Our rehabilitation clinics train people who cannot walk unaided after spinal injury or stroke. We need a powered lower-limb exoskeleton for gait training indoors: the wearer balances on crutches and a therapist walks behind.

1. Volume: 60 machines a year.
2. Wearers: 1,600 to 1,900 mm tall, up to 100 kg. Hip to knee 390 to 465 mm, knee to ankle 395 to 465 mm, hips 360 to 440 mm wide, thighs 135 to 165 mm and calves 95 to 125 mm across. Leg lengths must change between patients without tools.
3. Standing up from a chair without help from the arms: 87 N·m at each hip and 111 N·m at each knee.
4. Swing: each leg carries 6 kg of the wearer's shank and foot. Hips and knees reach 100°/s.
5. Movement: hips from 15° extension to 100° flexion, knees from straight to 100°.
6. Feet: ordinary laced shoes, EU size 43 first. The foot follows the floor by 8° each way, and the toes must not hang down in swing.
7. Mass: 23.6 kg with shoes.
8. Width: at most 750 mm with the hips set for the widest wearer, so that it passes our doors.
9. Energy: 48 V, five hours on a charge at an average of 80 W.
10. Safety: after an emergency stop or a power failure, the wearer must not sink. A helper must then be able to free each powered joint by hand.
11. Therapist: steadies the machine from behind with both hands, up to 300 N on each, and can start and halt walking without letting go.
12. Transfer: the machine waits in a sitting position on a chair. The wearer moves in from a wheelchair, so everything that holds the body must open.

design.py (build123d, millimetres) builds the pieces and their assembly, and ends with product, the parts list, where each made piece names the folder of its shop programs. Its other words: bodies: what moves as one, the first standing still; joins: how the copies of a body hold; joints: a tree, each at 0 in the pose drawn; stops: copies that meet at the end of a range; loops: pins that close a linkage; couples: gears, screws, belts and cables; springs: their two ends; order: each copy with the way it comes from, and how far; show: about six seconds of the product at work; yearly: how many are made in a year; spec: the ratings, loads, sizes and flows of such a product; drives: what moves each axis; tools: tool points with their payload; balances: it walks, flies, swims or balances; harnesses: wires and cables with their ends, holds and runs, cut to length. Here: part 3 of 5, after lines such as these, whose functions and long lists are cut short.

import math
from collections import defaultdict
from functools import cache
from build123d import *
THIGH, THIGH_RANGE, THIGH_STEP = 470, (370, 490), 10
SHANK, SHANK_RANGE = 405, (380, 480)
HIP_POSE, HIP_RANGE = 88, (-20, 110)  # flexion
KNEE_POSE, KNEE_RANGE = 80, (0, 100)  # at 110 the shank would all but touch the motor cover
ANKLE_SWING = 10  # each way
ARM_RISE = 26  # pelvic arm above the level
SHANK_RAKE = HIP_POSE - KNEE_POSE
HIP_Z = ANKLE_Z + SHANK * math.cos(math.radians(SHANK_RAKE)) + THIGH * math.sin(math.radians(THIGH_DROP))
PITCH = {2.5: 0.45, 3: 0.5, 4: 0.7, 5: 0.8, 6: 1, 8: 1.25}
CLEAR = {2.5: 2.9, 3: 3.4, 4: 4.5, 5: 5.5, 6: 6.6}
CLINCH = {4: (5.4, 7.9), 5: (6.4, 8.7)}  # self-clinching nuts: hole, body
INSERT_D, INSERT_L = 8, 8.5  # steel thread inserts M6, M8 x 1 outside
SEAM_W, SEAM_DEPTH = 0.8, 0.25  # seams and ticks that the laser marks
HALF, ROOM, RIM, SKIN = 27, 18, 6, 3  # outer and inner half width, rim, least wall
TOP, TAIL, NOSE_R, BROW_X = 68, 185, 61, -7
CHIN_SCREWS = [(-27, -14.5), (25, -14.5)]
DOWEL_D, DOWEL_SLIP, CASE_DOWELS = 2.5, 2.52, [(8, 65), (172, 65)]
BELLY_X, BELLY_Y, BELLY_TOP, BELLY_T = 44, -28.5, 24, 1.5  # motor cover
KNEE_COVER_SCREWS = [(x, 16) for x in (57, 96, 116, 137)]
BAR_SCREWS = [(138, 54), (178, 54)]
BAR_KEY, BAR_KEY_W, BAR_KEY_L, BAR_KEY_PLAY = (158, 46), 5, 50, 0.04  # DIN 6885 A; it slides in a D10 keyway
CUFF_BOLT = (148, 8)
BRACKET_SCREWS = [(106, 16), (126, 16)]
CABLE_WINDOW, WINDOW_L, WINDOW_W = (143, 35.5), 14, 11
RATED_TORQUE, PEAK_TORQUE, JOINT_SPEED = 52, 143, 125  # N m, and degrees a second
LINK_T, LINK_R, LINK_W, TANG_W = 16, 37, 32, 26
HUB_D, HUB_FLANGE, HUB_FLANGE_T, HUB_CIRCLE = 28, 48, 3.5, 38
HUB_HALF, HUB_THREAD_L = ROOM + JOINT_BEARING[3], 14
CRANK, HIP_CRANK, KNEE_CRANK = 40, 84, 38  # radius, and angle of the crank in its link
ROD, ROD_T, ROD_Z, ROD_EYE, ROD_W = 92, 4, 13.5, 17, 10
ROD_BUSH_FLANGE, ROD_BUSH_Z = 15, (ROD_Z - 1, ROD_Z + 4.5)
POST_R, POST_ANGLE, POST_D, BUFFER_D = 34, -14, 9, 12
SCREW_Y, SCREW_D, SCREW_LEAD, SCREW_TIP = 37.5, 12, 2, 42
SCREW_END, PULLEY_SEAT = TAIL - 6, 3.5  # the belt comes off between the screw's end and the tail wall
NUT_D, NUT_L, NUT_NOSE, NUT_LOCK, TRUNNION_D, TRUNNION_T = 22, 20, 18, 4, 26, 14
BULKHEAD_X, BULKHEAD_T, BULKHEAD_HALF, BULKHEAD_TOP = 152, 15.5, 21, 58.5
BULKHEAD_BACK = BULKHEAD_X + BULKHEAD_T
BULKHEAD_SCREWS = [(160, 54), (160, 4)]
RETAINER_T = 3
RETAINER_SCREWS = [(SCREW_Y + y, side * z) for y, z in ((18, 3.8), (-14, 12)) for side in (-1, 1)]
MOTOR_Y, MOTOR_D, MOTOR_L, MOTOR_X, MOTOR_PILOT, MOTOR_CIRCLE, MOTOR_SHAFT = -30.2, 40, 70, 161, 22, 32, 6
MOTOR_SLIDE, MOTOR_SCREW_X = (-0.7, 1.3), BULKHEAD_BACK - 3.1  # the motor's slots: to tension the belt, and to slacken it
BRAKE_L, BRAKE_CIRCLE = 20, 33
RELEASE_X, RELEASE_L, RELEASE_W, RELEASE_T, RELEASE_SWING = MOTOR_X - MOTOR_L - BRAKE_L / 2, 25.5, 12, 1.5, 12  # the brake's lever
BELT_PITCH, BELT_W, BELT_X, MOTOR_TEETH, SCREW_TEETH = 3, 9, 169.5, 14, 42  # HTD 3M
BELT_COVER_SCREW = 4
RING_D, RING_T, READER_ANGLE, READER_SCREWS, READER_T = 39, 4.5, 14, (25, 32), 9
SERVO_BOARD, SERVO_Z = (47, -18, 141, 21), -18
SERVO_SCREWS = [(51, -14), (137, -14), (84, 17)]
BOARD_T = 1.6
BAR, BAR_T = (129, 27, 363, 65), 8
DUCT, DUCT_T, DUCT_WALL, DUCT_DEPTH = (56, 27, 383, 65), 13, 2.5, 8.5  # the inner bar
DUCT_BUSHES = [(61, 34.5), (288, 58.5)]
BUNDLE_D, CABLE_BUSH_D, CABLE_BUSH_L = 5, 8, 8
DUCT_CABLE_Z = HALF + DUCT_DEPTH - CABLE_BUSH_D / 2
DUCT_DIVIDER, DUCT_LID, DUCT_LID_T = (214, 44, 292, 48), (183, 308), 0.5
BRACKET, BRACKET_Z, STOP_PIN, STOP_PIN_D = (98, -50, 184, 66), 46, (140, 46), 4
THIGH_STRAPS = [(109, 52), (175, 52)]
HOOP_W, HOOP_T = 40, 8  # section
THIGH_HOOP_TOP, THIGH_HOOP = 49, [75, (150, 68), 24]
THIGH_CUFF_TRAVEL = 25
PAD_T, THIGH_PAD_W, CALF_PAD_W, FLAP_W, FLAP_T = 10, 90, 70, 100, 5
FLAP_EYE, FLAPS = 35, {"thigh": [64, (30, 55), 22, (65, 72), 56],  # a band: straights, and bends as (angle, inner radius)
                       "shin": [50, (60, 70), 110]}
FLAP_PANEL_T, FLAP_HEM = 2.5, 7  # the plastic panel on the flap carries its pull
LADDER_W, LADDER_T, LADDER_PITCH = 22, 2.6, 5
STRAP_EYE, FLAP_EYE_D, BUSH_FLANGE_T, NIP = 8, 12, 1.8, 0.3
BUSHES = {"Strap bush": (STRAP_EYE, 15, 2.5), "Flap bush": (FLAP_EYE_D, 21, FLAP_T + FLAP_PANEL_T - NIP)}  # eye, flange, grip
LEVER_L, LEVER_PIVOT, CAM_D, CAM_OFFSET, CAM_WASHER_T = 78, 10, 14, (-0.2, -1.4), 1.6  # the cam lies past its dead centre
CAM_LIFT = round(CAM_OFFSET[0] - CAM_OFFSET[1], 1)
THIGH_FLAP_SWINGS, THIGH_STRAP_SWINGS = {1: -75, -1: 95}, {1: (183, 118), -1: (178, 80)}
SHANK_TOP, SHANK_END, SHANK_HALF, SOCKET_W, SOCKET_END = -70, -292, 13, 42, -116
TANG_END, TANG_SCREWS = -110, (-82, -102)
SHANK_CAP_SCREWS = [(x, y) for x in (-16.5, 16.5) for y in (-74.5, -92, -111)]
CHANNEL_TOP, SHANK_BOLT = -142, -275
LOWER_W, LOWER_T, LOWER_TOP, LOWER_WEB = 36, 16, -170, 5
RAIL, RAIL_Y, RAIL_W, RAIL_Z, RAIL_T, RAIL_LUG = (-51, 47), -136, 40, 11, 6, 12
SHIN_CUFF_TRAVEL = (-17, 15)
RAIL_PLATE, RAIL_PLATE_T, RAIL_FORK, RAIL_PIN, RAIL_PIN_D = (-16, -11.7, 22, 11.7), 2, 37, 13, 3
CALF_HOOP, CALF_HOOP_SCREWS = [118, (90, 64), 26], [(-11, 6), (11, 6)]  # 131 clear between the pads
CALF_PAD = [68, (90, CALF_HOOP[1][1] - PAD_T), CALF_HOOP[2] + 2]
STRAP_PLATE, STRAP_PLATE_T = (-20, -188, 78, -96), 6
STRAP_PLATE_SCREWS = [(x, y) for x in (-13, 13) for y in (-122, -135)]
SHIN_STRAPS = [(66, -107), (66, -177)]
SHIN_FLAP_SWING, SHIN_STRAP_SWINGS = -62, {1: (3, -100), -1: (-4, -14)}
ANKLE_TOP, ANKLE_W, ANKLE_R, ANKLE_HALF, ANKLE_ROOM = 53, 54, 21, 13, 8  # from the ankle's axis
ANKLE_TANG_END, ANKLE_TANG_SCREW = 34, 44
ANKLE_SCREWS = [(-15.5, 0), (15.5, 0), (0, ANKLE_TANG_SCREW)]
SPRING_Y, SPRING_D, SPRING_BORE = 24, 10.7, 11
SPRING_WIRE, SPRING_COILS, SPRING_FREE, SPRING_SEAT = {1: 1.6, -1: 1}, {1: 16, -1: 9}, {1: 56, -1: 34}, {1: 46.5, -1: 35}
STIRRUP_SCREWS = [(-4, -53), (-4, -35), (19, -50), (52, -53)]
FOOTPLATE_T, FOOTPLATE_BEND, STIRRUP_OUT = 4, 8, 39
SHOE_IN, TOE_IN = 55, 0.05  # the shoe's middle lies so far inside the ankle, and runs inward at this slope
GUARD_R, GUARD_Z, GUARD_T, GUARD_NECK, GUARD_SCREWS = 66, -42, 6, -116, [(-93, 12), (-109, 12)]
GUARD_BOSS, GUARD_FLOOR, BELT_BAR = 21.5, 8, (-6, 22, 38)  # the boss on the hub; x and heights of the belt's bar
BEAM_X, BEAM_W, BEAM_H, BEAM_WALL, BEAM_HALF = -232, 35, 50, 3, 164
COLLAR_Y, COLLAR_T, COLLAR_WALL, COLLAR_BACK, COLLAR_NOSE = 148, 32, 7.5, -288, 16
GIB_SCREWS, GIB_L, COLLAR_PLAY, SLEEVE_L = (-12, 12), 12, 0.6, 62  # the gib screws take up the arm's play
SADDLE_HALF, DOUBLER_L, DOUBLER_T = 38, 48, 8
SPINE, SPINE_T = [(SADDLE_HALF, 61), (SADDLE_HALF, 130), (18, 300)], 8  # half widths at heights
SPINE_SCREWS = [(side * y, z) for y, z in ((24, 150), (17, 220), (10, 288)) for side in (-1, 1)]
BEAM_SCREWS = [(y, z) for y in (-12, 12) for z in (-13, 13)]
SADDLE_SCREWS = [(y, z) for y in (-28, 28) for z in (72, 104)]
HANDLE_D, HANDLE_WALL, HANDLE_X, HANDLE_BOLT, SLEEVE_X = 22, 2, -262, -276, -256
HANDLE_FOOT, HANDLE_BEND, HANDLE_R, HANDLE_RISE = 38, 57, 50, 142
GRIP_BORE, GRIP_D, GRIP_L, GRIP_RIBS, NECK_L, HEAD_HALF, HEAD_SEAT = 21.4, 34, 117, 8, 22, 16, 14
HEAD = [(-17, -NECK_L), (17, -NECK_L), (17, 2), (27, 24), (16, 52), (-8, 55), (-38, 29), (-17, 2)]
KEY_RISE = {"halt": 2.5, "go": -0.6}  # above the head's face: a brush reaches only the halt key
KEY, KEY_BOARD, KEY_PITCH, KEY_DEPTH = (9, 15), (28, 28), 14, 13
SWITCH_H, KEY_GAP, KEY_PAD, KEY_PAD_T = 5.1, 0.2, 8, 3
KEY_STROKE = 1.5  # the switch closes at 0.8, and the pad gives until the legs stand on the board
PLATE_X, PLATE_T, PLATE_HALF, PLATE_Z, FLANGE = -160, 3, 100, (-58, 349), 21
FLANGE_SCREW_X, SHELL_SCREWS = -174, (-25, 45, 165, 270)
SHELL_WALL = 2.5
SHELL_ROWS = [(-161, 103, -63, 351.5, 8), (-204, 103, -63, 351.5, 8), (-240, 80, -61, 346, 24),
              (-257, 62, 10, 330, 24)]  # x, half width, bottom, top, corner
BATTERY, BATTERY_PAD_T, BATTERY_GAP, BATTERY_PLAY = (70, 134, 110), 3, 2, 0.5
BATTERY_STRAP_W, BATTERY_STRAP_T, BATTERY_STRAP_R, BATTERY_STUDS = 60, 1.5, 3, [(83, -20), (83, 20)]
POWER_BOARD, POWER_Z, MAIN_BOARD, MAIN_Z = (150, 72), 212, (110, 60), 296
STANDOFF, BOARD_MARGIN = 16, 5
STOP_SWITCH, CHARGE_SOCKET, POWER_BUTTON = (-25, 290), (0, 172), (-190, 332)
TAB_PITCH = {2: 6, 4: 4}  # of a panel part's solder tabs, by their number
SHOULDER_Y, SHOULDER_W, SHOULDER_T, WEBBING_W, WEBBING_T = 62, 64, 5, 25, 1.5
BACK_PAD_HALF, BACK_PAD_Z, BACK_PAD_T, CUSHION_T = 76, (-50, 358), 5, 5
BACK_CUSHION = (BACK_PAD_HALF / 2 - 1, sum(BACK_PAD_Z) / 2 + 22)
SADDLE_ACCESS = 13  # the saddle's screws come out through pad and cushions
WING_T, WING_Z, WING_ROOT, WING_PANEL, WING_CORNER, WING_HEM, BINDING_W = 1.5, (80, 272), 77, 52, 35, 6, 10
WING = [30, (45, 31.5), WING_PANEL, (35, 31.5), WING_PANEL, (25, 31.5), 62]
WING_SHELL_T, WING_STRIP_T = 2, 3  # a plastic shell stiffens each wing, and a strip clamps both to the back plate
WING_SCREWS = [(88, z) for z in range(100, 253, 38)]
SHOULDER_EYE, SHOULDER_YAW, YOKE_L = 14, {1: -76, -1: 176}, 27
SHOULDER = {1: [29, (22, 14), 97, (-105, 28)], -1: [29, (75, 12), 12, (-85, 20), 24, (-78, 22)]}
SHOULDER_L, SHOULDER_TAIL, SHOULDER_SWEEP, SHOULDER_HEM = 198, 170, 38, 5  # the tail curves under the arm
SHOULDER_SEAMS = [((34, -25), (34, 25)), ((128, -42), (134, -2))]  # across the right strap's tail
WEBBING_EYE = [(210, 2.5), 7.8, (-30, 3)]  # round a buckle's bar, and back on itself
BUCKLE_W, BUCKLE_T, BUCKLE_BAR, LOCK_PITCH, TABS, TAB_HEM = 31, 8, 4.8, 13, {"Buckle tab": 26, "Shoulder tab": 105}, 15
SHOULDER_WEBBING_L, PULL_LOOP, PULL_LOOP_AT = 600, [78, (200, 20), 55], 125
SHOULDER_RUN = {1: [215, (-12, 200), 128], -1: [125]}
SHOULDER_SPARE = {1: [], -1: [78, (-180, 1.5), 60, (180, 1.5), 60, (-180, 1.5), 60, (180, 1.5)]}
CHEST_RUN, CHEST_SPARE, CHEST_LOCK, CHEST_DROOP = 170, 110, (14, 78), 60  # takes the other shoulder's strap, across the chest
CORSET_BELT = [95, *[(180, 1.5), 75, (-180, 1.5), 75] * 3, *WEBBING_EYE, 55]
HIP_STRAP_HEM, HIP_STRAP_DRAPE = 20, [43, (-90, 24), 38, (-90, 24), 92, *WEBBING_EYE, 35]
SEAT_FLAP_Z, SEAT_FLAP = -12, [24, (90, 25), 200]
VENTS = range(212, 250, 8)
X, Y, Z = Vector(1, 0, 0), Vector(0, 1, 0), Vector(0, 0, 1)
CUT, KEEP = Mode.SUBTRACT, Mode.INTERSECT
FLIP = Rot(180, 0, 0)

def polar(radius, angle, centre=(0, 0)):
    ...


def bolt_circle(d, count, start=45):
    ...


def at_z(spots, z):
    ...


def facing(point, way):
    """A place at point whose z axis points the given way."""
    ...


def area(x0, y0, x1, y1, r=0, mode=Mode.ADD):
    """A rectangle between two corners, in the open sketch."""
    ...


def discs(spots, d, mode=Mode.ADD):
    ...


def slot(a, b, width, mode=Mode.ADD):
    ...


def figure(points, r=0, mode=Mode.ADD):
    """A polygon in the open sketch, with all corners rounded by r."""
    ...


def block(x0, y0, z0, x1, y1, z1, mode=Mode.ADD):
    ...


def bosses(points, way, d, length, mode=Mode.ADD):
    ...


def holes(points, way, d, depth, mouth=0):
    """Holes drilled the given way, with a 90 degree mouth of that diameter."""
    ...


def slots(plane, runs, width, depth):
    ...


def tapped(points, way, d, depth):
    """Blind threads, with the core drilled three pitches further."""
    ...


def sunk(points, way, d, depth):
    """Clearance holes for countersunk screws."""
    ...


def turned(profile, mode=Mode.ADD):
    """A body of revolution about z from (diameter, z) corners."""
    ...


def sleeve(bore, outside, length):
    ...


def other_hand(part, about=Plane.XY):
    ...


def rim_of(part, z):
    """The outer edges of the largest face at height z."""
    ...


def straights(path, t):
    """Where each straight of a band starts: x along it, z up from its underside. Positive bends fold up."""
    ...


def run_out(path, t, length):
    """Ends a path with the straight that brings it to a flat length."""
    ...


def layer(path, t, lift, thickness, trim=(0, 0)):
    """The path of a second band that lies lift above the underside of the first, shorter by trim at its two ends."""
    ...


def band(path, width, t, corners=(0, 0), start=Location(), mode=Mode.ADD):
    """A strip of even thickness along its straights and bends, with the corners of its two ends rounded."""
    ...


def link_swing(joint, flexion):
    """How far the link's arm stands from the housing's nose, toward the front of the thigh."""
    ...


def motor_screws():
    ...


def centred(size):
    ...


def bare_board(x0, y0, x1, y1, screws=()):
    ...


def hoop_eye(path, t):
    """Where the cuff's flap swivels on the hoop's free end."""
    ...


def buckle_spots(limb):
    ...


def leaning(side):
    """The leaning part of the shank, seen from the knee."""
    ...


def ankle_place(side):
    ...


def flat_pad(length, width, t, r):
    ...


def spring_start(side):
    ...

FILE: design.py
def make_beam_saddle():
    beam = Rot(90, 0, 0) * Rot(0, 0, -ARM_RISE)
    front, back = BEAM_X + BEAM_W / 2, PLATE_X - PLATE_T - SPINE_T
    low, high = ((beam * Pos(front, y, 0)).position for y in (-BEAM_H / 2, BEAM_H / 2))
    with BuildPart() as saddle:
        with BuildSketch(Plane.XZ):
            figure([(back, low.Z - 10), (back, high.Z), (high.X, high.Z), (low.X, low.Z), (low.X + 12, low.Z - 10)], r=1)
        extrude(amount=SADDLE_HALF, both=True)
        tapped([(back, y, z) for y, z in SADDLE_SCREWS], -X, 6, 10.5)
        with Locations(beam):
            tapped([(front, y, z) for y, z in BEAM_SCREWS], X, 6, 10.5)
    return saddle.part


def make_handle_collar():
    front, half = BEAM_X + BEAM_W / 2 + COLLAR_WALL, BEAM_H / 2 + COLLAR_WALL
    edge = [(front, half), (SLEEVE_X, half), (HANDLE_X - 5, COLLAR_NOSE), (COLLAR_BACK, COLLAR_NOSE)]
    with BuildPart() as collar:
        with BuildSketch():
            figure([*edge, *((x, -y) for x, y in reversed(edge))], r=4.5)
            with Locations((BEAM_X + COLLAR_PLAY / 2, -COLLAR_PLAY / 2)):  # its screws draw it onto the beam's top and back
                RectangleRounded(BEAM_W + COLLAR_PLAY, BEAM_H + COLLAR_PLAY, BEAM_WALL + 0.05, mode=CUT)
        extrude(amount=COLLAR_T / 2, both=True)
        holes([(COLLAR_BACK, 0, 0)], X, HANDLE_D + 0.2, HANDLE_X - COLLAR_BACK, HANDLE_D + 0.8)
        holes([(COLLAR_BACK, 0, 0)], X, 17, BEAM_X - COLLAR_BACK)
        holes([(SLEEVE_X, 0, -COLLAR_T / 2)], Z, 8.1, COLLAR_T / 2)
        holes([(BEAM_X, half, 0)], -Y, CLEAR[6], 2 * half)
        holes([(HANDLE_BOLT, half, 0)], -Y, CLEAR[5], 2 * half)
        holes([(front, y, 0) for y in GIB_SCREWS], -X, 6, COLLAR_WALL)
    return collar.part


def make_cable_sleeve():
    return sleeve(6, 8, SLEEVE_L)


def handle_top():
    """The end of the handle tube, seen from its foot, with y along the tube."""
    return Pos(-HANDLE_FOOT, HANDLE_R) * Rot(0, 0, -HANDLE_BEND) * Pos(-HANDLE_RISE, -HANDLE_R) * Rot(0, 0, 90)


def make_handle_tube():
    with BuildPart() as tube:
        with BuildLine():
            foot = Line((0, 0), (-HANDLE_FOOT, 0))
            bend = JernArc(foot @ 1, foot % 1, HANDLE_R, -HANDLE_BEND)
            Line(bend @ 1, handle_top().position)
        with BuildSketch(Plane.YZ):
            Circle(HANDLE_D / 2)
            Circle(HANDLE_D / 2 - HANDLE_WALL, mode=CUT)
        sweep()
        holes([(HANDLE_BOLT - HANDLE_X, HANDLE_D, 0)], -Y, CLEAR[5], 2 * HANDLE_D)
        with Locations(handle_top()):
            holes([(0, -NECK_L / 2, HANDLE_D)], -Z, CLEAR[4], 2 * HANDLE_D)
    return tube.part


def make_handle_grip():
    rib = GRIP_L / GRIP_RIBS
    ribs = [(GRIP_D - dip, k * rib + z) for k in range(GRIP_RIBS) for dip, z in ((3, 0), (0, 1.5), (0, rib - 1.5))]
    with BuildPart() as grip:
        turned([(GRIP_BORE, 0), *ribs, (GRIP_D - 3, GRIP_L), (GRIP_BORE, GRIP_L)])
    return grip.part


def key_face():
    """The middle of the head's sloping rear face, with z outward and y across the head."""
    high, low = Vector(HEAD[5]), Vector(HEAD[6])
    return Location(Plane(origin=(high + low) / 2, x_dir=high - low, z_dir=Z.cross(high - low)))


@cache
def make_head_shell_right():
    length, width = KEY_BOARD
    with BuildPart() as shell:
        with BuildSketch() as outline:
            figure(HEAD, r=5)
        extrude(amount=HEAD_HALF)
        fillet(rim_of(shell.part, HEAD_HALF), 3)
        with BuildSketch():
            add(outline.sketch)
            offset(amount=-2.5)
            area(-TOP, -TOP, TOP, 2, mode=CUT)
        extrude(amount=HEAD_HALF - 3.5, mode=CUT)
        with BuildSketch():  # the neck is a split clamp, and stands a step proud
            area(HEAD[0][0] - 1, -NECK_L, HEAD[1][0] + 1, 0, 3)
        extrude(amount=HEAD_HALF + 1)
        fillet(rim_of(shell.part, HEAD_HALF + 1), 0.9)
        bosses([(8, 0, 0)], -Y, 27, NECK_L)  # its front is rounded
        block(-TOP, -NECK_L, -HEAD_HALF, TOP, 2, 0.4, CUT)
        holes([(0, 0, 0)], -Y, HANDLE_D, NECK_L)
        holes([(0, 0, 0)], Y, HANDLE_D - 2 * HANDLE_WALL, 3)
        holes([(0, -NECK_L / 2, 0)], Z, CLEAR[4], HEAD_HALF)
        holes([(0, -NECK_L / 2, HEAD_SEAT)], Z, 11.5, HEAD_HALF)
        with BuildSketch(Plane(key_face())):
            with GridLocations(KEY_PITCH, 0, 2, 1):
                RectangleRounded(KEY[0] + 0.6, KEY[1] + 0.6, 3.3)
        extrude(amount=-3, mode=CUT)
        with Locations(key_face()):
            block(-length / 2 - 0.2, -width / 2 - 0.2, -KEY_DEPTH - 0.1, length / 2 + 0.2, width / 2 + 0.2,
                  BOARD_T - KEY_DEPTH + 0.25, CUT)
    return shell.part


def make_head_shell_left():
    return other_hand(make_head_shell_right())


def handle_key(rise):
    board = BOARD_T - KEY_DEPTH
    with BuildPart() as key:
        with BuildSketch(Plane.XY.offset(-2.5)):
            RectangleRounded(*KEY, 3)
        extrude(amount=rise + 2.5)
        chamfer(rim_of(key.part, rise), 0.7)
        block(-6, -10, -2.5, 6, 10, board + KEY_STROKE)
        block(-6, -6, board, 6, 6, board + SWITCH_H + KEY_GAP + KEY_PAD_T, CUT)  # it straddles its switch
    return key.part


def make_key_pad():
    return flat_pad(KEY_PAD, KEY_PAD, KEY_PAD_T, 1)


def make_go_key():
    return handle_key(KEY_RISE["go"])


def make_halt_key():
    with BuildPart() as key:
        add(handle_key(KEY_RISE["halt"]))
        with BuildSketch(Plane.XY.offset(KEY_RISE["halt"])):  # ribs tell it by touch
            with GridLocations(0, 4, 1, 3):
                SlotOverall(6, 1.6)
        extrude(amount=0.8)
    return key.part


def make_key_board():
    return bare_board(*centred(KEY_BOARD))


# ---------------------------------------------------------------- Back unit


def board_screws(size):
    return [(x * (size[0] / 2 - BOARD_MARGIN), y * (size[1] / 2 - BOARD_MARGIN)) for x in (-1, 1) for y in (-1, 1)]


def standoff_spots():
    return [(PLATE_X, x, z + y) for size, z in ((POWER_BOARD, POWER_Z), (MAIN_BOARD, MAIN_Z)) for x, y in board_screws(size)]


def make_power_board():
    return bare_board(*centred(POWER_BOARD), board_screws(POWER_BOARD))


def make_main_board():
    return bare_board(*centred(MAIN_BOARD), board_screws(MAIN_BOARD))


def make_back_plate():
    (bottom, top), bend = PLATE_Z, 2 * PLATE_T
    with BuildPart() as plate:
        block(PLATE_X, bend - PLATE_HALF, bottom, PLATE_X - PLATE_T, PLATE_HALF - bend, top - bend)
        with BuildSketch(Plane.XY.offset(bottom + 10)):  # side flanges
            area(PLATE_X, -PLATE_HALF, 2 * PLATE_X, PLATE_HALF, bend)
            area(PLATE_X - PLATE_T, PLATE_T - PLATE_HALF, 2 * PLATE_X, PLATE_HALF - PLATE_T, PLATE_T, CUT)
            area(PLATE_X, -PLATE_HALF, PLATE_X - FLANGE, PLATE_HALF, mode=KEEP)
        extrude(amount=top - bottom - 45)
        with BuildSketch(Plane.XZ):  # top flange, for the shoulder straps
            area(PLATE_X, 0, 2 * PLATE_X, top, bend)
            area(PLATE_X - PLATE_T, 0, 2 * PLATE_X, top - PLATE_T, PLATE_T, CUT)
            area(PLATE_X, top - bend, PLATE_X - FLANGE, top, mode=KEEP)
        extrude(amount=SHOULDER_Y + 9, both=True)
        holes([(PLATE_X, y, z) for y, z in SADDLE_SCREWS], -X, CLEAR[6], PLATE_T)
        holes(standoff_spots(), -X, 4.2, PLATE_T)
        sunk([(PLATE_X, y, z) for y, z in SPINE_SCREWS], -X, 4, PLATE_T)
        for side in (-1, 1):
            holes([(PLATE_X, side * y, z) for y, z in BATTERY_STUDS], -X, 4, PLATE_T)
            holes([(PLATE_X, side * y, z) for y, z in WING_SCREWS], -X, CLINCH[5][0], PLATE_T)
            holes([(FLANGE_SCREW_X, side * PLATE_HALF, z) for z in SHELL_SCREWS], -side * Y, CLINCH[4][0], PLATE_T)
            holes([(FLANGE_SCREW_X, side * SHOULDER_Y, top)], -Z, CLINCH[5][0], PLATE_T)
    return plate.part


@cache
def backpack_shell():
    with BuildPart() as shell:
        for wall, mode in ((0, Mode.ADD), (SHELL_WALL, CUT)):
            for k, (x, half, bottom, top, corner) in enumerate(SHELL_ROWS):
                with BuildSketch(Plane.YZ.offset(x + wall * (0, 0.2, 0.7, 1)[k])):
                    area(wall - half, bottom + wall, half - wall, top - wall, corner - wall)
            loft(ruled=True, mode=mode)
        with BuildSketch(Plane.XZ):
            with Locations(Rot(0, 0, -ARM_RISE)):
                area(BEAM_X - BEAM_W / 2 - 0.5, -BEAM_H / 2 - 0.5, BEAM_X + BEAM_W / 2 + 0.5, BEAM_H / 2 + 0.5)
                slot((SLEEVE_X, 0), (BEAM_X, 0), 9)
        extrude(amount=BEAM_HALF, both=True, mode=CUT)
        for side in (-1, 1):  # pads that bear on the back plate's flanges
            bosses([(FLANGE_SCREW_X, side * PLATE_HALF, z) for z in SHELL_SCREWS], side * Y, 12, 1)
        holes([(FLANGE_SCREW_X, BEAM_HALF, z) for z in SHELL_SCREWS], -Y, 5, 2 * BEAM_HALF)
    return shell.part


def shell_seam(side):
    """The two covers meet in the beam's middle plane."""
    return Plane(Rot(0, ARM_RISE, 0)).offset(side * 0.25)


def make_electronics_cover():
    back, top = SHELL_ROWS[-1][0], SHELL_ROWS[0][3]
    with BuildPart() as cover:
        add(backpack_shell())
        split(bisect_by=shell_seam(1), keep=Keep.TOP)
        holes([(back, *STOP_SWITCH), (back, *CHARGE_SOCKET)], X, 16.2, 2 * SHELL_WALL)
        holes([(POWER_BUTTON[0], 0, POWER_BUTTON[1])], -Y, 16.2, BEAM_HALF)
        holes([(FLANGE_SCREW_X, side * SHOULDER_Y, top) for side in (-1, 1)], -Z, CLEAR[5], 2 * SHELL_WALL)
        with BuildSketch(Plane.YZ.offset(back)):  # vents
            for z in VENTS:
                slot((-35, z), (35, z), 2.5)
        extrude(amount=2 * SHELL_WALL, mode=CUT)
    return cover.part


def make_battery_cover():
    with BuildPart() as cover:
        add(backpack_shell())
        split(bisect_by=shell_seam(-1), keep=Keep.BOTTOM)
    return cover.part


def make_battery_pack():
    with BuildPart() as pack:
        Box(*BATTERY)
        fillet(pack.edges(), 4)
    return pack.part


def make_battery_pad():
    return flat_pad(BATTERY[1] - 14, BATTERY[2] - 14, BATTERY_PAD_T, 6)


def battery_strap_path():
    r, foot = BATTERY_STRAP_R, 20
    wall = BATTERY_GAP + BATTERY[0] - 2 * r - BATTERY_STRAP_T
    return [foot, (90, r), wall, (-90, r), BATTERY[1] + 2 * (BATTERY_PLAY - r), (-90, r), wall, (90, r), foot]


def make_battery_strap():
    t, r, path = BATTERY_STRAP_T, BATTERY_STRAP_R, battery_strap_path()
    middle = straights(path, t)[2] * Pos(path[4] / 2, 0)
    with BuildPart() as strap:
        band(path, BATTERY_STRAP_W, t, (4, 4))
        for side in (-1, 1):  # lips over the pack's top and bottom
            band([BATTERY[2] / 2 + BATTERY_PLAY - r, (-90, r), 14], 40, t, (0, 4), middle * Rot(0, 0, 90 * side))
        holes([(middle.position.X + side * y, z, 0) for y, z in BATTERY_STUDS for side in (-1, 1)], Z, 5, t)
    return strap.part


def panel_part(collar, height, depth, tabs=2):
    """The body of a part for a 16 mm panel hole, with the panel's face at z = 0."""
    turned([(0, height), (collar - 2, height), (collar, height - 1), (collar, 0), (16, 0), (16, -9.5), (15, -9.5),
            (15, -depth), (0, -depth)])
    with Locations((0, 0, -depth - 2.5)):
        with GridLocations(TAB_PITCH[tabs], 0, tabs, 1):
            Box(0.5, 2.8, 5)  # solder tabs


def make_stop_button():
    with BuildPart() as button:
        panel_part(20, 5, 28, 4)
        holes([(0, 0, 5)], -Z, 13.2, 8)
    return button.part


def make_stop_button_head():
    with BuildPart() as head:
        turned([(0, 27), (30, 27), (30, 13), (13, 13), (13, 1), (0, 1)])
        fillet(head.edges().filter_by(GeomType.CIRCLE).sort_by(Axis.Z)[-1], 7)
    return head.part


def make_power_button():
    with BuildPart() as button:
        panel_part(19, 3, 24)
        bosses([(0, 0, 3)], Z, 13, 1.5)
    return button.part


def make_charge_socket():
    with BuildPart() as socket:  # GX16
        panel_part(19, 6, 11)
        holes([(0, 0, 6)], -Z, 13, 10)
        bosses([(-3, 0, -4), (3, 0, -4)], Z, 2.4, 7)
    return socket.part


# ---------------------------------------------------------------- Corset and straps


def make_back_pad():
    with BuildPart() as pad:
        with BuildSketch():
            area(-BACK_PAD_HALF, BACK_PAD_Z[0], BACK_PAD_HALF, BACK_PAD_Z[1], 30)
            discs(SADDLE_SCREWS, SADDLE_ACCESS, CUT)
        extrude(amount=BACK_PAD_T)
    return pad.part


def make_back_cushion():
    with BuildPart() as cushion:
        add(flat_pad(BACK_PAD_HALF - 5, BACK_PAD_Z[1] - BACK_PAD_Z[0] - 50, CUSHION_T, 24))
        holes([(y - BACK_CUSHION[0], z - BACK_CUSHION[1], 0) for y, z in SADDLE_SCREWS if y > 0], Z, SADDLE_ACCESS, CUSHION_T)
    return cushion.part


def make_seat_flap():
    with BuildPart() as flap:
        band(SEAT_FLAP, 2 * BACK_PAD_HALF + 60, FLAP_T, (10, 40))
    return flap.part

def wing_holes():
    holes([(y - WING_ROOT, z - sum(WING_Z) / 2, 0) for y, z in WING_SCREWS], Z, CLEAR[5], WING_T + WING_SHELL_T + WING_STRIP_T)


def wing_end(inset):
    """The outline of the wing's last panel, so far inside its edge."""
    half = (WING_Z[1] - WING_Z[0]) / 2 - inset
    with BuildSketch() as panel:
        area(inset, -half, WING[-1] - inset, half)
        fillet(panel.vertices().group_by(Axis.X)[-1], WING_CORNER - inset)
    return panel.sketch


def make_corset_wing():
    seam = wing_end(WING_HEM - SEAM_W / 2) - wing_end(WING_HEM + SEAM_W / 2)
    with BuildPart() as wing:
        band(WING, WING_Z[1] - WING_Z[0], WING_T, (4, WING_CORNER))
        extrude(straights(WING, WING_T)[-1] * seam, SEAM_DEPTH, mode=CUT)
        wing_holes()
    return wing.part


def make_wing_shell():
    with BuildPart() as shell:
        band(layer(WING, WING_T, WING_T, WING_SHELL_T, (0, 4)), WING_Z[1] - WING_Z[0] - 8, WING_SHELL_T, (4, WING_CORNER - 4),
             Pos(0, 0, WING_T))
        wing_holes()
    return shell.part


def make_wing_strip():
    half = (WING_Z[1] - WING_Z[0]) / 2 - 8
    with BuildPart() as strip:
        with BuildSketch(Plane.XY.offset(WING_T + WING_SHELL_T)):
            area(0, -half, 2 * (WING_SCREWS[0][0] - WING_ROOT), half, 5)
        extrude(amount=WING_STRIP_T)
        wing_holes()
    return strip.part


def make_wing_binding():
    with BuildPart() as binding:
        band(layer(WING, WING_T, -WEBBING_T, WEBBING_T, (WING[0] - 4, WING_CORNER)), BINDING_W, WEBBING_T)
    return binding.part


def make_wing_webbing():
    return flat_pad(WEBBING_W, WING_Z[1] - WING_Z[0] - 2 * BINDING_W, WEBBING_T, 1)


def make_wing_cushion():
    return flat_pad(WING_PANEL - 2, WING_Z[1] - WING_Z[0] - 14, CUSHION_T, 8)


def webbing(path):
    with BuildPart() as strap:
        band(path, WEBBING_W, WEBBING_T)
    return strap.part


def bars_in(path):
    """The places of the buckles' bars in a webbing's eyes, with x pointing away from the webbing."""
    turns = [k for k, bend in enumerate(path[1::2]) if bend == WEBBING_EYE[0]]
    flats, height = straights(path, WEBBING_T), WEBBING_T + WEBBING_EYE[0][1]
    return [flats[k] * Pos(path[2 * k], 0, height) if k == turns[-1] else flats[k + 1] * Pos(0, 0, height) * Rot(0, 0, 180)
            for k in turns]


def tab_path(name):
    return [TABS[name], *WEBBING_EYE, TAB_HEM]


def through_lock(run):
    """From a sewn eye at one end, along the run and round a ladder lock's bar."""
    return [TAB_HEM, *WEBBING_EYE[::-1], *run, *WEBBING_EYE]


def chest_strap_path():
    return [*through_lock([CHEST_RUN]), CHEST_SPARE]


def shoulder_webbing_path(side):
    return run_out([*through_lock(SHOULDER_RUN[side]), *SHOULDER_SPARE[side]], WEBBING_T, SHOULDER_WEBBING_L)


def hip_strap_path():
    """One half of the pelvic belt: round the hip guard's bar, sewn to itself, and laid over the hip while it is open."""
    r, bar = WEBBING_T, BELT_BAR[2] - BELT_BAR[1]
    return [HIP_STRAP_HEM - 3.5, (90, r), GUARD_T - 2.5, (-90, r), bar - 2, (-90, r), GUARD_T - 0.9, (-90, r), *HIP_STRAP_DRAPE]


def make_buckle_tab():
    return webbing(tab_path("Buckle tab"))


def make_shoulder_tab():
    return webbing(tab_path("Shoulder tab"))


def make_corset_belt():
    return webbing(CORSET_BELT)


def make_chest_strap():
    return webbing(chest_strap_path())


def make_hip_strap():
    return webbing(hip_strap_path())


def make_shoulder_webbing_right():
    return webbing(shoulder_webbing_path(1))


def make_shoulder_webbing_left():
    return webbing(shoulder_webbing_path(-1))


def make_webbing_loop():
    return webbing(PULL_LOOP)


def shoulder_path(side):
    return run_out(SHOULDER[side], SHOULDER_T, SHOULDER_L)


def shoulder_tail(side, inset=0):
    half, tip = SHOULDER_W / 2, -side * SHOULDER_SWEEP
    with BuildSketch() as tail:
        figure([(0, -half), (70, -half), (SHOULDER_TAIL, tip - half + 8), (SHOULDER_TAIL, tip + half - 8), (70, half), (0, half)])
        fillet(tail.vertices().group_by(Axis.X)[1], 200)
        fillet(tail.vertices().group_by(Axis.X)[-1], 14)
        if inset:
            offset(amount=-inset)
    return tail.sketch


def tail_place(side):
    path = shoulder_path(side)
    return straights(path, SHOULDER_T)[-1] * Pos(path[-1], 0)


def shoulder_strap(side):
    path, floor = shoulder_path(side), SHOULDER_T - SEAM_DEPTH
    seam = shoulder_tail(side, SHOULDER_HEM - SEAM_W / 2) - shoulder_tail(side, SHOULDER_HEM + SEAM_W / 2)
    with BuildPart() as strap:
        band(path, SHOULDER_W, SHOULDER_T, (20, 0))
        extrude(tail_place(side) * shoulder_tail(side), SHOULDER_T)
        extrude(tail_place(side) * Pos(0, 0, floor) * seam, 1, mode=CUT)
        slots(Plane(tail_place(side) * Pos(0, 0, floor)), [[(x, side * y) for x, y in run] for run in SHOULDER_SEAMS], SEAM_W, 1)
        for edge in (-1, 1):
            band(layer(path, SHOULDER_T, floor, 1, (YOKE_L, -SHOULDER_HEM)), SEAM_W, 1, mode=CUT,
                 start=Pos(YOKE_L, edge * (SHOULDER_W / 2 - SHOULDER_HEM), floor))
        holes([(SHOULDER_EYE, 0, 0)], Z, FLAP_EYE_D, SHOULDER_T)
    return strap.part


def make_shoulder_strap_right():
    return shoulder_strap(1)


def make_shoulder_strap_left():
    return shoulder_strap(-1)


def make_strap_yoke():
    """Sewn on a shoulder strap's end, it carries the eye."""
    with BuildPart() as yoke:
        band([YOKE_L], SHOULDER_W - 2 * SHOULDER_HEM, FLAP_PANEL_T, (16, 2))
        holes([(SHOULDER_EYE, 0, 0)], Z, FLAP_EYE_D, FLAP_PANEL_T)
    return yoke.part


def buckle_frame(start, end, bars, window):
    """The cheeks of a webbing buckle, with round bars across its window."""
    with BuildSketch() as frame:
        area(start, -BUCKLE_W / 2, end, BUCKLE_W / 2, 2)
        area(window[0], -WEBBING_W / 2 - 0.3, window[1], WEBBING_W / 2 + 0.3, mode=CUT)
    extrude(frame.sketch, BUCKLE_T / 2, both=True)
    bosses([(x, -BUCKLE_W / 2 + 1, 0) for x in bars], Y, BUCKLE_BAR, BUCKLE_W - 2)


def grip_bar(start, end):
    """The webbing's pull jams its spare end under this bar."""
    block(start, -WEBBING_W / 2 - 1, -0.8, end, WEBBING_W / 2 + 1, BUCKLE_T / 2)


def make_ladder_lock():
    with BuildPart() as lock:
        buckle_frame(-4, LOCK_PITCH + 17, (0, LOCK_PITCH), (-5, 2 * BUCKLE_W))
        grip_bar(LOCK_PITCH + 11, LOCK_PITCH + 21)
        fillet(lock.edges().filter_by(Axis.Z).group_by(Axis.X)[-1], 3.5)
    return lock.part


def make_belt_buckle():
    with BuildPart() as buckle:
        buckle_frame(-4, 27, (0,), (-5, 5))
        block(7, -13.5, -2.8, 28, 13.5, 2.8, CUT)
        holes([(15, side * 19, -BUCKLE_T) for side in (-1, 1)], Z, 15, 2 * BUCKLE_T)
    return buckle.part


def make_belt_buckle_plug():
    with BuildPart() as plug:
        buckle_frame(-15, 9, (0,), (-16, 5))
        grip_bar(-15, -11)
        with BuildSketch():
            area(8, -2.5, 27, 2.5, 1)
            for side in (-1, 1):  # the sprung prongs
                figure([(x, side * y) for x, y in ((8, 10.8), (8, 13), (16.5, 13), (16.5, 15), (21, 15), (28, 11), (28, 9), (19, 10.8))])
        extrude(amount=2.6, both=True)
    return plug.part


# ---------------------------------------------------------------- Putting it together

SIDES = {1: "right", -1: "left"}
SIDE_VIEW, ALONG_X = Rot(90, 0, 0), Rot(0, 90, 0)
BACK = Pos(0, 0, HIP_Z)
BEAM = BACK * SIDE_VIEW * Rot(0, 0, -ARM_RISE)
STANDARDS = {"Countersunk": "ISO10642", "Cap": "ISO4762", "Button": "ISO7380"}

places, bodies, screw_pieces = defaultdict(list), defaultdict(list, back=[]), {}
joins, joints, stops, loops, couples, drives, springs, harnesses = [], [], [], [], [], [], [], []


def point(frame, *spot):
    return list((frame * Pos(*spot)).position)


def heading(frame, way):
    return list((frame * Pos(way)).position - frame.position)


def newest(piece):
    return f"{piece}-{len(places[piece])}"


def laid_on(origin, along, up):
    return Location(Plane(origin=origin, x_dir=along, z_dir=up))


def face_at(side, x, y, z):
    """A place on the +z (1) or the -z (-1) side of a leg piece, with its own z pointing away from the middle."""
    return laid_on((x, y, side * z), X, side * Z)


def joint(name, kind, on, moves, frame, axis, limits=None, **more):
    joints.append({"name": name, "type": kind, "on": on, "moves": moves, "at": point(frame, 0, 0, 0),
                   "axis": heading(frame, axis), **({"range": list(limits)} if limits else {}), **more})


def stop(name, limits, *between):
    stops.extend({"joint": name, "at": limit, "between": list(between)} for limit in limits)


class Bench:
    """A sub-assembly: places copies on a body, and keeps the order in which they go in."""

    def __init__(self, name, body, frame):
        self.name, self.body, self.frame, self.steps = name, body, frame, []

    def place(self, piece, at=Location(), body=None):
        places[piece].append(self.frame * at)
        bodies[body or self.body].append(newest(piece))
        return newest(piece)

    def step(self, names, way, travel, **how):
        if way is not None:
            how.update({"from": heading(self.frame, way), "travel": travel})
        self.steps.append({"put": names, **how})

    def put(self, piece, at=Location(), way=None, travel=60, body=None, join=None, **how):
        name = self.place(piece, at, body)
        self.step([name], way, travel, **how)
        if join:
            joins.append([name, *join])
        return name

    def lay(self, piece, at, travel=20, **more):
        """Puts a piece down along its own z."""
        return self.put(piece, at, Plane(at).z_dir, travel, **more)

    def also(self, piece, at=Location(), body=None):
        """Another part of the bought unit that has just gone in."""
        self.steps[-1]["put"].append(self.place(piece, at, body))
        return newest(piece)

    def screws(self, kind, d, length, points, out, on=Location(), body=None, patch=True, grade=""):
        """Screws are bought with a thread-locking patch, but for those that take a lock nut. With a grade they are of plated steel."""
        size = f"M{d}x{length} {grade}".strip()
        piece, lock = f"{kind} screw {size}", " with thread lock" if patch else ""
        screw_pieces[piece] = {"bought": f"{STANDARDS[kind]} {size}{lock}", "finish": "zinc steel" if grade else "stainless steel"}
        names = [self.place(piece, on * facing(p, out), body) for p in points]
        self.step(names, Vector(heading(on, out)), length + 2)
        return names[0]

    def bearing(self, kind, at, way, turning, travel=30):
        self.put(f"{kind} bearing outer ring", at, way, travel)
        return newest(f"{kind} bearing outer ring"), self.also(f"{kind} bearing inner ring", at, turning)

    def fit(self, other, way=None, travel=80, **how):
        self.steps.append({"group": other.name, "steps": other.steps})
        self.step(["@" + other.name], way, travel, **how)

    def cam_lever(self, name, at, kind="Cam lever", body=None, washer_body=None):
        stud = self.lay(f"{kind} stud", at, travel=90, body=body)
        lever, washer = self.also(kind, at, name), self.also(f"{kind} washer", at, washer_body)
        joint(name, "hinge", body or self.body, name, self.frame * at * Pos(0, 0, LEVER_PIVOT), -Y, (0, 90),
              holds_by=[lever, washer])
        return stud

    def thread(self, piece, at, *buckles):
        """Threads a webbing round the buckles' bars. Its eyes are sewn shut, and a spare end is hemmed so that it cannot slip out."""
        name = self.put(piece, at, in_place="threaded")
        joins.extend([name, buckle, "sew"] for buckle in buckles)
        return name

    def swivel(self, bush, seat, length):
        """The flanged bush that a strap or flap turns on: the screw clamps the bush, whose flange nips the strap."""
        self.lay(bush, seat, 8)
        self.screws("Button", 5, length, [(0, 0, BUSHES[bush][2] + BUSH_FLANGE_T)], Z, seat)


def crank_pin(kind, flexion):
    return polar(CRANK, (HIP_CRANK if kind == "hip" else KNEE_CRANK) - link_swing(kind, flexion))


def nut_x(kind, flexion):
    x, y = crank_pin(kind, flexion)
    return x + math.sqrt(ROD**2 - (SCREW_Y - y) ** 2)


def build_screw_set(name, kind, frame, pose, limits):
    """Motor, belt and ball screw on their bulkhead."""
    housing, nut, screw, rotor = (f"{name} {part}" for part in ("housing", "nut", "screw", "rotor"))
    on_screw, on_motor = Pos(0, SCREW_Y) * ALONG_X, Pos(0, MOTOR_Y) * ALONG_X
    slide = Pos(nut_x(kind, pose), SCREW_Y)
    b = Bench(f"{name} screw set", housing, frame)
    b.put("Bulkhead")
    b.bearing("Screw", on_screw * Pos(0, 0, BULKHEAD_X), -X, screw)
    b.put("Bearing retainer", way=-X)
    b.screws("Countersunk", 3, 10, [(BULKHEAD_X - RETAINER_T, y, z) for y, z in RETAINER_SCREWS], -X, grade="10.9")
    spindle = b.put("Ball screw", on_screw, -X, body=screw)
    ball_nut = b.also("Ball nut", slide * ALONG_X, nut)
    b.put("Nut trunnion", slide, -X, 130, nut, join=(ball_nut, "glue"))  # degreased, and drawn tight on high-strength thread lock
    b.lay("Nut set screw", slide * facing((0, NUT_NOSE / 2 + NUT_LOCK, 0), Y), 8, body=nut)
    stator = b.put("Motor stator with encoder", on_motor * Pos(0, 0, MOTOR_X), -X, 150)
    shaft = b.also("Motor rotor", on_motor * Pos(0, 0, MOTOR_X), rotor)
    b.screws("Cap", 3, 10, [(MOTOR_SCREW_X, y, z) for y, z in motor_screws()], X)  # drawn tight once the belt is tensioned
    rear, release = on_motor * Pos(0, 0, MOTOR_X - MOTOR_L), f"{name} brake release"
    b.put("Brake", rear, -X)
    b.also("Brake disc", rear, rotor)
    b.also("Brake lever", Pos(RELEASE_X, MOTOR_Y), release)
    b.screws("Cap", 3, 25, at_z(bolt_circle(BRAKE_CIRCLE, 3, 60), -BRAKE_L), -Z, rear)
    # The brake's own springs push the lever back
    joint(release, "hinge", housing, release, frame * Pos(RELEASE_X, MOTOR_Y), Z, (0, RELEASE_SWING), holds_by="hand")
    large = b.put("Screw pulley", on_screw * Pos(0, 0, BELT_X), X, body=screw)
    b.put("Pulley lock nut", on_screw * Pos(0, 0, BELT_X + PULLEY_SEAT), X, body=screw)
    small = b.put("Motor pulley", on_motor * Pos(0, 0, BELT_X), X, body=rotor, join=(shaft, "glue"))  # retaining compound
    belt = b.put("Toothed belt", laid_on((BELT_X, MOTOR_Y, 0), Y, X), in_place="wound")  # slipped on
    stroke = sorted(nut_x(kind, limit) - nut_x(kind, pose) for limit in limits)
    joint(nut, "slide", housing, nut, frame * slide, X, stroke)
    joint(screw, "hinge", housing, screw, frame * Pos(BULKHEAD_X + 6, SCREW_Y), X)
    joint(rotor, "hinge", housing, rotor, frame * Pos(MOTOR_X - 5, MOTOR_Y), X)
    couples.append({"follows": screw, "drive": nut, "ratio": -360 / SCREW_LEAD, "between": [spindle, ball_nut], "unit": True})
    couples.append({"follows": rotor, "drive": screw, "between": [small, large], "belt": belt})
    # Motor 0.2 and 0.55 N m, 8000 rpm unloaded; belt 3, screw and crank 102 to 126; 85 % efficient. The torques hold from
    # 20 to 90 degrees of flexion, where the wearer rises, and fall to 32 and 89 N m at worst at the range's ends
    drives.append({"joint": name, "by": [stator, shaft], "rated": RATED_TORQUE, "peak": PEAK_TORQUE, "speed": JOINT_SPEED,
                   "brake": True})
    return b


def build_train(name, kind, frame, pose, limits, link_body, link_piece):
    """The screw set, joined to the output link by two rods."""
    turn, pin = Rot(0, 0, -link_swing(kind, pose)), Pos(*crank_pin(kind, pose))
    slide = Pos(nut_x(kind, pose), SCREW_Y)
    output = Bench(f"{name} output", link_body, frame)
    link = output.put(link_piece, turn)
    hub = output.put("Joint hub", turn, Z, join=(link, "press"))
    output.screws("Countersunk", 3, 10, at_z(bolt_circle(HUB_CIRCLE, 4), LINK_T / 2 + HUB_FLANGE_T), Z, turn)
    output.put("Encoder ring", Pos(0, 0, -LINK_T / 2 - RING_T), -Z, join=(hub, "glue"))
    output.put("Crank pin", pin, Z, join=(link, "press"))
    for side in (-1, 1):  # pressed on by their inner rings
        output.put("Joint bearing inner ring", face_at(side, 0, 0, ROOM), side * Z, 30, join=(hub, "press"))
        output.also("Joint bearing outer ring", face_at(side, 0, 0, ROOM), f"{name} housing")
    train = Bench(f"{name} train", link_body, frame)
    train.fit(build_screw_set(name, kind, frame, pose, limits))
    for side in (-1, 1):
        at = laid_on(pin.position + side * ROD_Z * Z, slide.position - pin.position, side * Z)
        rod = Bench(f"{name} {SIDES[side]} rod", f"{name} rods", frame * at)
        eyes = rod.put("Connecting rod")
        for x in (0, ROD):
            rod.put("Rod bush", Pos(x, 0), -Z, 10, join=(eyes, "press"))
        train.fit(rod, side * Z, 30)
        if side < 0:
            train.fit(output, Z)
    for side in (-1, 1):
        train.put("E-clip", pin * face_at(side, 0, 0, ROD_BUSH_Z[1] + 0.2), -X, 12)
        train.lay("Guide shoe", slide * face_at(side, 0, 0, ROD_BUSH_Z[1] + 0.15), body=f"{name} nut",
                  join=(newest("Nut trunnion"), "press"))
    joint(f"{name} rods", "hinge", f"{name} nut", f"{name} rods", frame * slide, Z)
    loops.append({"between": [f"{name} rods", link_body], "at": point(frame * pin, 0, 0, 0), "axis": heading(frame, Z)})
    return train


def build_drive(name, kind, frame, link_body, link_piece, cap_side):
    """One closed drive housing with its output link."""
    pose, limits = (HIP_POSE, HIP_RANGE) if kind == "hip" else (KNEE_POSE, KNEE_RANGE)
    post, reader = polar(POST_R, POST_ANGLE), Rot(0, 0, READER_ANGLE) * Pos(0, 0, -ROOM)
    b, lid = (Bench(f"{name} {part}", f"{name} housing", frame) for part in ("drive", "lid"))
    case = b.put("Drive case")
    for bench, side, half in ((b, -1, case), (lid, 1, lid.put("Drive lid"))):
        for spot in BAR_SCREWS:  # set in high-strength thread lock
            bench.lay("Thread insert", face_at(side, *spot, HALF - 0.2 - INSERT_L), join=(half, "glue"))
        bench.put(f"Joint cover {SIDES[side]}", way=-Y, travel=20)
        bench.screws("Countersunk", 3, 14, at_z(CHIN_SCREWS, side * HALF), side * Z)
    for spot in CASE_DOWELS:
        b.put("Case dowel", Pos(*spot, -5), Z, join=(case, "press"))
    b.lay("Thermal pad", Pos(0, 0, -BULKHEAD_HALF), 40, join=(case, "glue"))
    b.lay("Servo board", Pos(0, 0, SERVO_Z), 40)
    b.screws("Button", 3, 8, at_z(SERVO_SCREWS, SERVO_Z + BOARD_T), Z)
    b.lay("Encoder reader", reader, 40)
    b.screws("Cap", 3, 10, [(x, 0, READER_T - 3.5) for x in READER_SCREWS], Z, reader)
    steel = b.put("Stop post", Pos(*post), Z)
    buffer = b.put("Stop buffer", Pos(*post, -LINK_T / 2), Z, join=(steel, "press"))
    b.fit(build_train(name, kind, frame, pose, limits, link_body, link_piece), Z)
    if kind == "knee":
        b.put("Slot filler", way=Z)
    b.fit(lid, Z)
    for side in (-1, 1):
        b.screws("Countersunk", 4, 16, at_z([*BULKHEAD_SCREWS, post], side * HALF), side * Z)
    if kind == "knee":  # a hip carries its guard here
        b.lay("Pivot cap", face_at(cap_side, 0, 0, HUB_HALF) * Rot(0, 0, 90), body=link_body)
    b.lay("Pivot washer", face_at(-cap_side, 0, 0, HUB_HALF), body=link_body)
    b.screws("Button", 8, 12, [(0, 0, -cap_side * (HUB_HALF + 2))], -cap_side * Z, body=link_body)
    b.put("Belt cover", way=X, travel=30)
    b.screws("Cap", 4, 16, [(BULKHEAD_BACK + 9, BELT_COVER_SCREW, 0)], X)
    stop(name, [limit - pose for limit in limits], newest(link_piece), buffer)
    return b


def close_belly(b, piece, screws):
    belly = Bench(f"{b.body} motor cover", b.body, b.frame)
    belly.put("Cover wall", way=-X, travel=20, join=(belly.put(piece), "glue"))
    b.fit(belly, -Y, 90)
    for side in (-1, 1):
        b.screws("Button", 3, 8, at_z(screws, side * (HALF + BELLY_T)), side * Z)


def hang_flap(b, limb, padding, panel, eye, swing):
    """The padded flap with its two buckles, swung open on the end of a hoop."""
    at = eye * Rot(0, 0, swing) * Pos(-FLAP_EYE, 0, NIP - FLAP_T)
    flap = Bench(f"{b.name} flap", b.body, b.frame * at)
    flap.put(panel, way=-Plane(straights(FLAPS[limb], FLAP_T)[1]).z_dir, join=(flap.put(padding), "sew"))
    for spot in buckle_spots(limb):
        flap.lay("Ratchet buckle", spot * Rot(0, 180, 0))
        flap.swivel("Strap bush", spot, 8)
    b.fit(flap, -Plane(eye).z_dir, 15)
    b.swivel("Flap bush", eye * FLIP, 16)


def build_thigh_cuff(side, knee):
    name = f"{SIDES[side]} thigh cuff"
    b = Bench(name, name, knee * laid_on((CUFF_BOLT[0], THIGH_HOOP_TOP, side * BRACKET_Z), -Y, side * Z))
    hoop = b.put("Thigh hoop")
    b.put("Thigh pad", Pos(0, 0, HOOP_T), -X, 150, join=(hoop, "glue"))
    hang_flap(b, "thigh", "Cuff flap", "Flap panel", hoop_eye(THIGH_HOOP, HOOP_T), side * THIGH_FLAP_SWINGS[side])
    return b


def build_shin_cuff(side, shank):
    name = f"{SIDES[side]} shin cuff"
    b = Bench(name, name, shank * face_at(side, 0, RAIL_Y, 0))
    b.put("Shin rail")
    at = laid_on((RAIL[0] - HOOP_T, 0, RAIL_Z + RAIL_T), -Z, X)
    hoop = b.put("Calf hoop", at, -X)
    b.screws("Button", 6, 20, [(RAIL[0] - HOOP_T, y, z) for y, z in CALF_HOOP_SCREWS], -X)
    b.lay("Calf pad", at * Pos(CALF_HOOP[0] - CALF_PAD[0], 0, HOOP_T), 110, join=(hoop, "glue"))
    hang_flap(b, "shin", "Shin flap", "Shin flap panel", at * hoop_eye(CALF_HOOP, HOOP_T), side * SHIN_FLAP_SWING)
    return b


def build_lower_leg(side, shank):
    """Lower bar, sprung ankle and footplate."""
    hand, turn = SIDES[side], Rot(0, 90 - 90 * side, 0)
    name, lower, foot = f"{hand} ankle", f"{hand} lower shank", f"{hand} foot"
    ankle = shank * ankle_place(side)
    sole = Pos(ankle.position.X, ankle.position.Y + side * SHOE_IN, 0)
    f = Bench(foot, foot, ankle * Rot(0, 0, -SHANK_RAKE) * turn)
    lever = f.put(f"Ankle lever {hand}")
    f.put("Ankle pin", way=Z, join=(lever, "press"))
    plate = f.put(f"Footplate {hand}", f.frame.inverse() * sole, -Z)
    f.screws("Countersunk", 5, 10, [(side * x, y, STIRRUP_OUT - FOOTPLATE_T - SHOE_IN) for x, y in STIRRUP_SCREWS], -Z)
    f.put(f"Stirrup pad {hand}", f.frame.inverse() * sole, -Z, 100, join=(plate, "glue"))
    b, cover = Bench(name, lower, ankle * turn), Bench(f"{name} cover", lower, ankle * turn)
    housing = b.put("Ankle housing")
    b.put("Ankle bush", FLIP, Z, join=(housing, "press"))
    cover.put("Ankle bush", way=-Z, join=(cover.put("Ankle cover"), "press"))
    b.put("Lower shank bar", b.frame.inverse() * shank * leaning(side) * turn, Y)
    b.fit(f, path=[heading(b.frame, 19 * Z), heading(b.frame, -80 * Y)])
    b.fit(cover, Z)
    b.screws("Countersunk", 4, 12, at_z(ANKLE_SCREWS[:2], ANKLE_HALF), Z)
    b.screws("Countersunk", 4, 25, at_z(ANKLE_SCREWS[2:], ANKLE_HALF), Z)
    b.frame = ankle
    for end, spring, plug in ((1, "Front ankle spring", "Ankle knob"), (-1, "Rear ankle spring", "Ankle plug")):
        b.screws("Countersunk", 6, 16, [(end * ANKLE_W / 2, ANKLE_TANG_SCREW, 0)], end * X, grade="10.9")
        axis = facing((0, SPRING_Y, 0), end * X)
        springs.append({"copy": b.lay(spring, axis * Pos(0, 0, spring_start(end)), 40),
                        "from": [lower, point(ankle * axis, 0, 0, SPRING_SEAT[end])],
                        "to": [foot, point(ankle * axis, 0, 0, spring_start(end))]})
        b.lay(plug, axis, 40)
        stop(name, [SHANK_RAKE - end * ANKLE_SWING], lever, housing)
    joint(name, "hinge", lower, foot, ankle, Z, (SHANK_RAKE - ANKLE_SWING, SHANK_RAKE + ANKLE_SWING),
          after={f"{hand} hip": 10})  # nothing locks it: the hip only lifts the shoe off the floor
    return b, sole


def fit_shin_cuff(b, side, frame):
    hand, b.frame = SIDES[side], frame
    name, (x0, y0, x1, y1) = f"{hand} shin cuff", STRAP_PLATE
    pin = b.lay("Rail pin", face_at(side, RAIL_PIN, RAIL_Y, RAIL_Z - 6.5), join=(newest("Upper shank"), "press"))
    plate = b.put(f"Strap plate {hand}", way=-side * Z)
    b.screws("Countersunk", 4, 12, at_z(STRAP_PLATE_SCREWS, -side * (SHANK_HALF + STRAP_PLATE_T)), -side * Z)
    b.lay("Shin side pad", face_at(-side, (x0 + x1) / 2, (y0 + y1) / 2, SHANK_HALF + STRAP_PLATE_T), join=(plate, "glue"))
    b.fit(build_shin_cuff(side, frame), path=[heading(frame, side * 10 * Z), heading(frame, -260 * Y)])
    b.lay("Rail plate", face_at(side, 0, RAIL_Y, RAIL_Z + RAIL_T))
    stud = b.cam_lever(f"{name} lever", laid_on((0, RAIL_Y, side * (RAIL_Z + RAIL_T + RAIL_PLATE_T)), -X, side * Z))
    joint(f"{name} depth", "slide", b.body, name, frame * Pos(0, RAIL_Y), -X, SHIN_CUFF_TRAVEL,
          holds_by=[newest("Rail plate"), newest("Shin rail")], after={f"{name} lever": 90})
    for limit, post in zip(SHIN_CUFF_TRAVEL, (stud, pin)):
        stop(f"{name} depth", [limit], newest("Shin rail"), post)
    for spot, swing in zip(SHIN_STRAPS, SHIN_STRAP_SWINGS[side]):
        at = face_at(side, *spot, -SHANK_HALF) * Rot(0, 0, side * swing)
        b.lay("Shin ladder strap", at, 8)
        b.swivel("Strap bush", at, 10)


def build_shank(b, side, shank):
    """Hangs the shank with its cuff and foot on the knee link."""
    hand, turn, frame = SIDES[side], Rot(0, 90 - 90 * side, 0), shank * leaning(side)
    b.body, b.frame = f"{hand} shank", frame * turn
    b.put("Upper shank", way=-Y)
    for end in (-1, 1):
        b.screws("Countersunk", 6, 20, [(end * SOCKET_W / 2, y, 0) for y in TANG_SCREWS], end * X)
    b.put("Shank cap", way=Z)
    b.screws("Countersunk", 3, 10, at_z(SHANK_CAP_SCREWS, SHANK_HALF), Z)
    fit_shin_cuff(b, side, frame)
    b.frame = frame * turn
    lower, sole = build_lower_leg(side, shank)
    b.fit(lower, path=[heading(b.frame, -CAM_LIFT * Z), heading(b.frame, -130 * Y)])
    lever, catch, bolt = f"{hand} shank lever", f"{hand} shank catch", b.frame * Pos(0, SHANK_BOLT)
    nut = b.lay("Clamp nut", laid_on((0, SHANK_BOLT, LOWER_T / 2 - LOWER_WEB), Y, -Z), body=catch)
    b.cam_lever(lever, laid_on((0, SHANK_BOLT, SHANK_HALF), -Y, Z), body=catch)
    # The open cam lets the lower bar off the teeth; the length locks only in steps of RIB_PITCH
    joint(catch, "slide", b.body, catch, bolt, -Z, (0, CAM_LIFT), holds_by=[newest("Cam lever"), newest("Cam lever washer")],
          after={lever: 90, f"{hand} hip": 2})
    limits, bar = [length - SHANK for length in SHANK_RANGE], newest("Lower shank bar")
    joint(f"{hand} shank length", "slide", catch, lower.body, bolt, -Y, limits, holds_by=[nut, bar],
          after={lever: 90, catch: CAM_LIFT, f"{hand} hip": 12})  # the hip only lifts the shoe off the floor
    stop(f"{hand} shank length", limits, nut, bar)
    return sole


def drive_wall(side, n):
    return f"Drive {'lid' if side > 0 else 'case'}-{n}"


def build_thigh_slide(b, side, hip, knee, knee_drive):
    """Joins the two drives by their bars, and adds the thigh cuff."""
    hand = SIDES[side]
    upper, lower = f"{hand} hip housing", f"{hand} knee housing"
    knee_drive.lay("Cable shoe", face_at(side, *CABLE_WINDOW, HALF))
    b.lay("Cable grommet", face_at(-side, *CABLE_WINDOW, HALF), join=(drive_wall(-side, 2 - side), "glue"))
    for drive, outer, n in ((b, side, 2 - side), (knee_drive, -side, 3 - side)):  # set in retaining compound
        drive.lay("Parallel key", face_at(outer, *BAR_KEY, HALF), join=(drive_wall(outer, n), "glue"))
    bar = b.put(f"Thigh bar {hand}", way=side * Z)
    b.screws("Countersunk", 6, 16, at_z(BAR_SCREWS, side * (HALF + BAR_T)), side * Z)
    b.fit(knee_drive, -side * Z)
    duct = Bench(f"{hand} inner bar", upper, hip)
    inner = duct.put(f"Inner bar {hand}")
    for x, y in DUCT_BUSHES:
        duct.put("Cable bush", facing((x - CABLE_BUSH_L / 2, y, -side * DUCT_CABLE_Z), X), side * Z, 20, join=(inner, "glue"))
    duct.put("Duct lid", Pos(0, 0, -side * (HALF + 0.2 + DUCT_LID_T / 2)), side * Z, 20, join=(inner, "glue"))
    b.fit(duct, -side * Z)
    b.screws("Countersunk", 6, 20, at_z(BAR_SCREWS, -side * (HALF + DUCT_T)), -side * Z)
    b.body, b.frame, drawn = lower, knee, {f"{hand} hip": 2}  # the hip only lifts the shoe off the floor
    close_belly(b, f"Knee motor cover {hand}", KNEE_COVER_SCREWS)
    for spot, way, which in zip(BAR_SCREWS, (-X, X), ("lower", "upper")):
        pin, at = f"{hand} {which} thigh pin", laid_on((*spot, -side * (HALF + BAR_T)), way, -side * Z)
        stud = b.cam_lever(f"{pin} lever", at, "Pin cam lever", pin, pin)  # it sets the length, and clamps the bar on the key
        joint(pin, "screw", lower, pin, knee * at, Z, (0, 17 * 360), pitch=PITCH[6], comes_out=True, after={f"{pin} lever": 90})
        drawn.update({f"{pin} lever": 90, pin: 17 * 360})
    bracket = Bench(f"{hand} thigh bracket", lower, knee)
    plate = bracket.put(f"Thigh bracket {hand}")
    pin = bracket.lay("Slide stop pin", face_at(side, *STOP_PIN, BRACKET_Z - 8), join=(plate, "press"))
    b.fit(bracket, side * Z)
    b.screws("Countersunk", 5, 25, at_z(BRACKET_SCREWS, side * BRACKET_Z), side * Z)
    limits = [length - THIGH for length in THIGH_RANGE]  # the pins lock it only in steps of THIGH_STEP
    joint(f"{hand} thigh length", "slide", upper, lower, knee * Pos(*BAR_SCREWS[0]), -X, limits, holds_by=[stud, bar], after=drawn)
    stop(f"{hand} thigh length", limits, pin, inner)
    for spot, swing in zip(THIGH_STRAPS, THIGH_STRAP_SWINGS[side]):
        at = face_at(side, *spot, BRACKET_Z + LADDER_T)
        b.put("Thigh ladder strap", at * Rot(0, 0, side * swing) * FLIP, side * Z, 8)
        b.swivel("Strap bush", at * Pos(0, 0, -LADDER_T), 10)
    b.fit(build_thigh_cuff(side, knee), -Y, 120)
    nut = b.lay("Clamp nut", laid_on((*CUFF_BOLT, side * (BRACKET_Z + HOOP_T)), Y, side * Z))
    b.cam_lever(f"{hand} thigh cuff lever", laid_on((*CUFF_BOLT, -side * (HALF + BELLY_T)), -Y, -side * Z), "Long cam lever")
    joint(f"{hand} thigh cuff depth", "slide", lower, f"{hand} thigh cuff", knee * Pos(*CUFF_BOLT, side * BRACKET_Z), -Y,
          (0, THIGH_CUFF_TRAVEL), holds_by=[nut, newest("Thigh hoop")], after={f"{hand} thigh cuff lever": 90})
    stop(f"{hand} thigh cuff depth", (0, THIGH_CUFF_TRAVEL), nut, newest("Thigh hoop"))
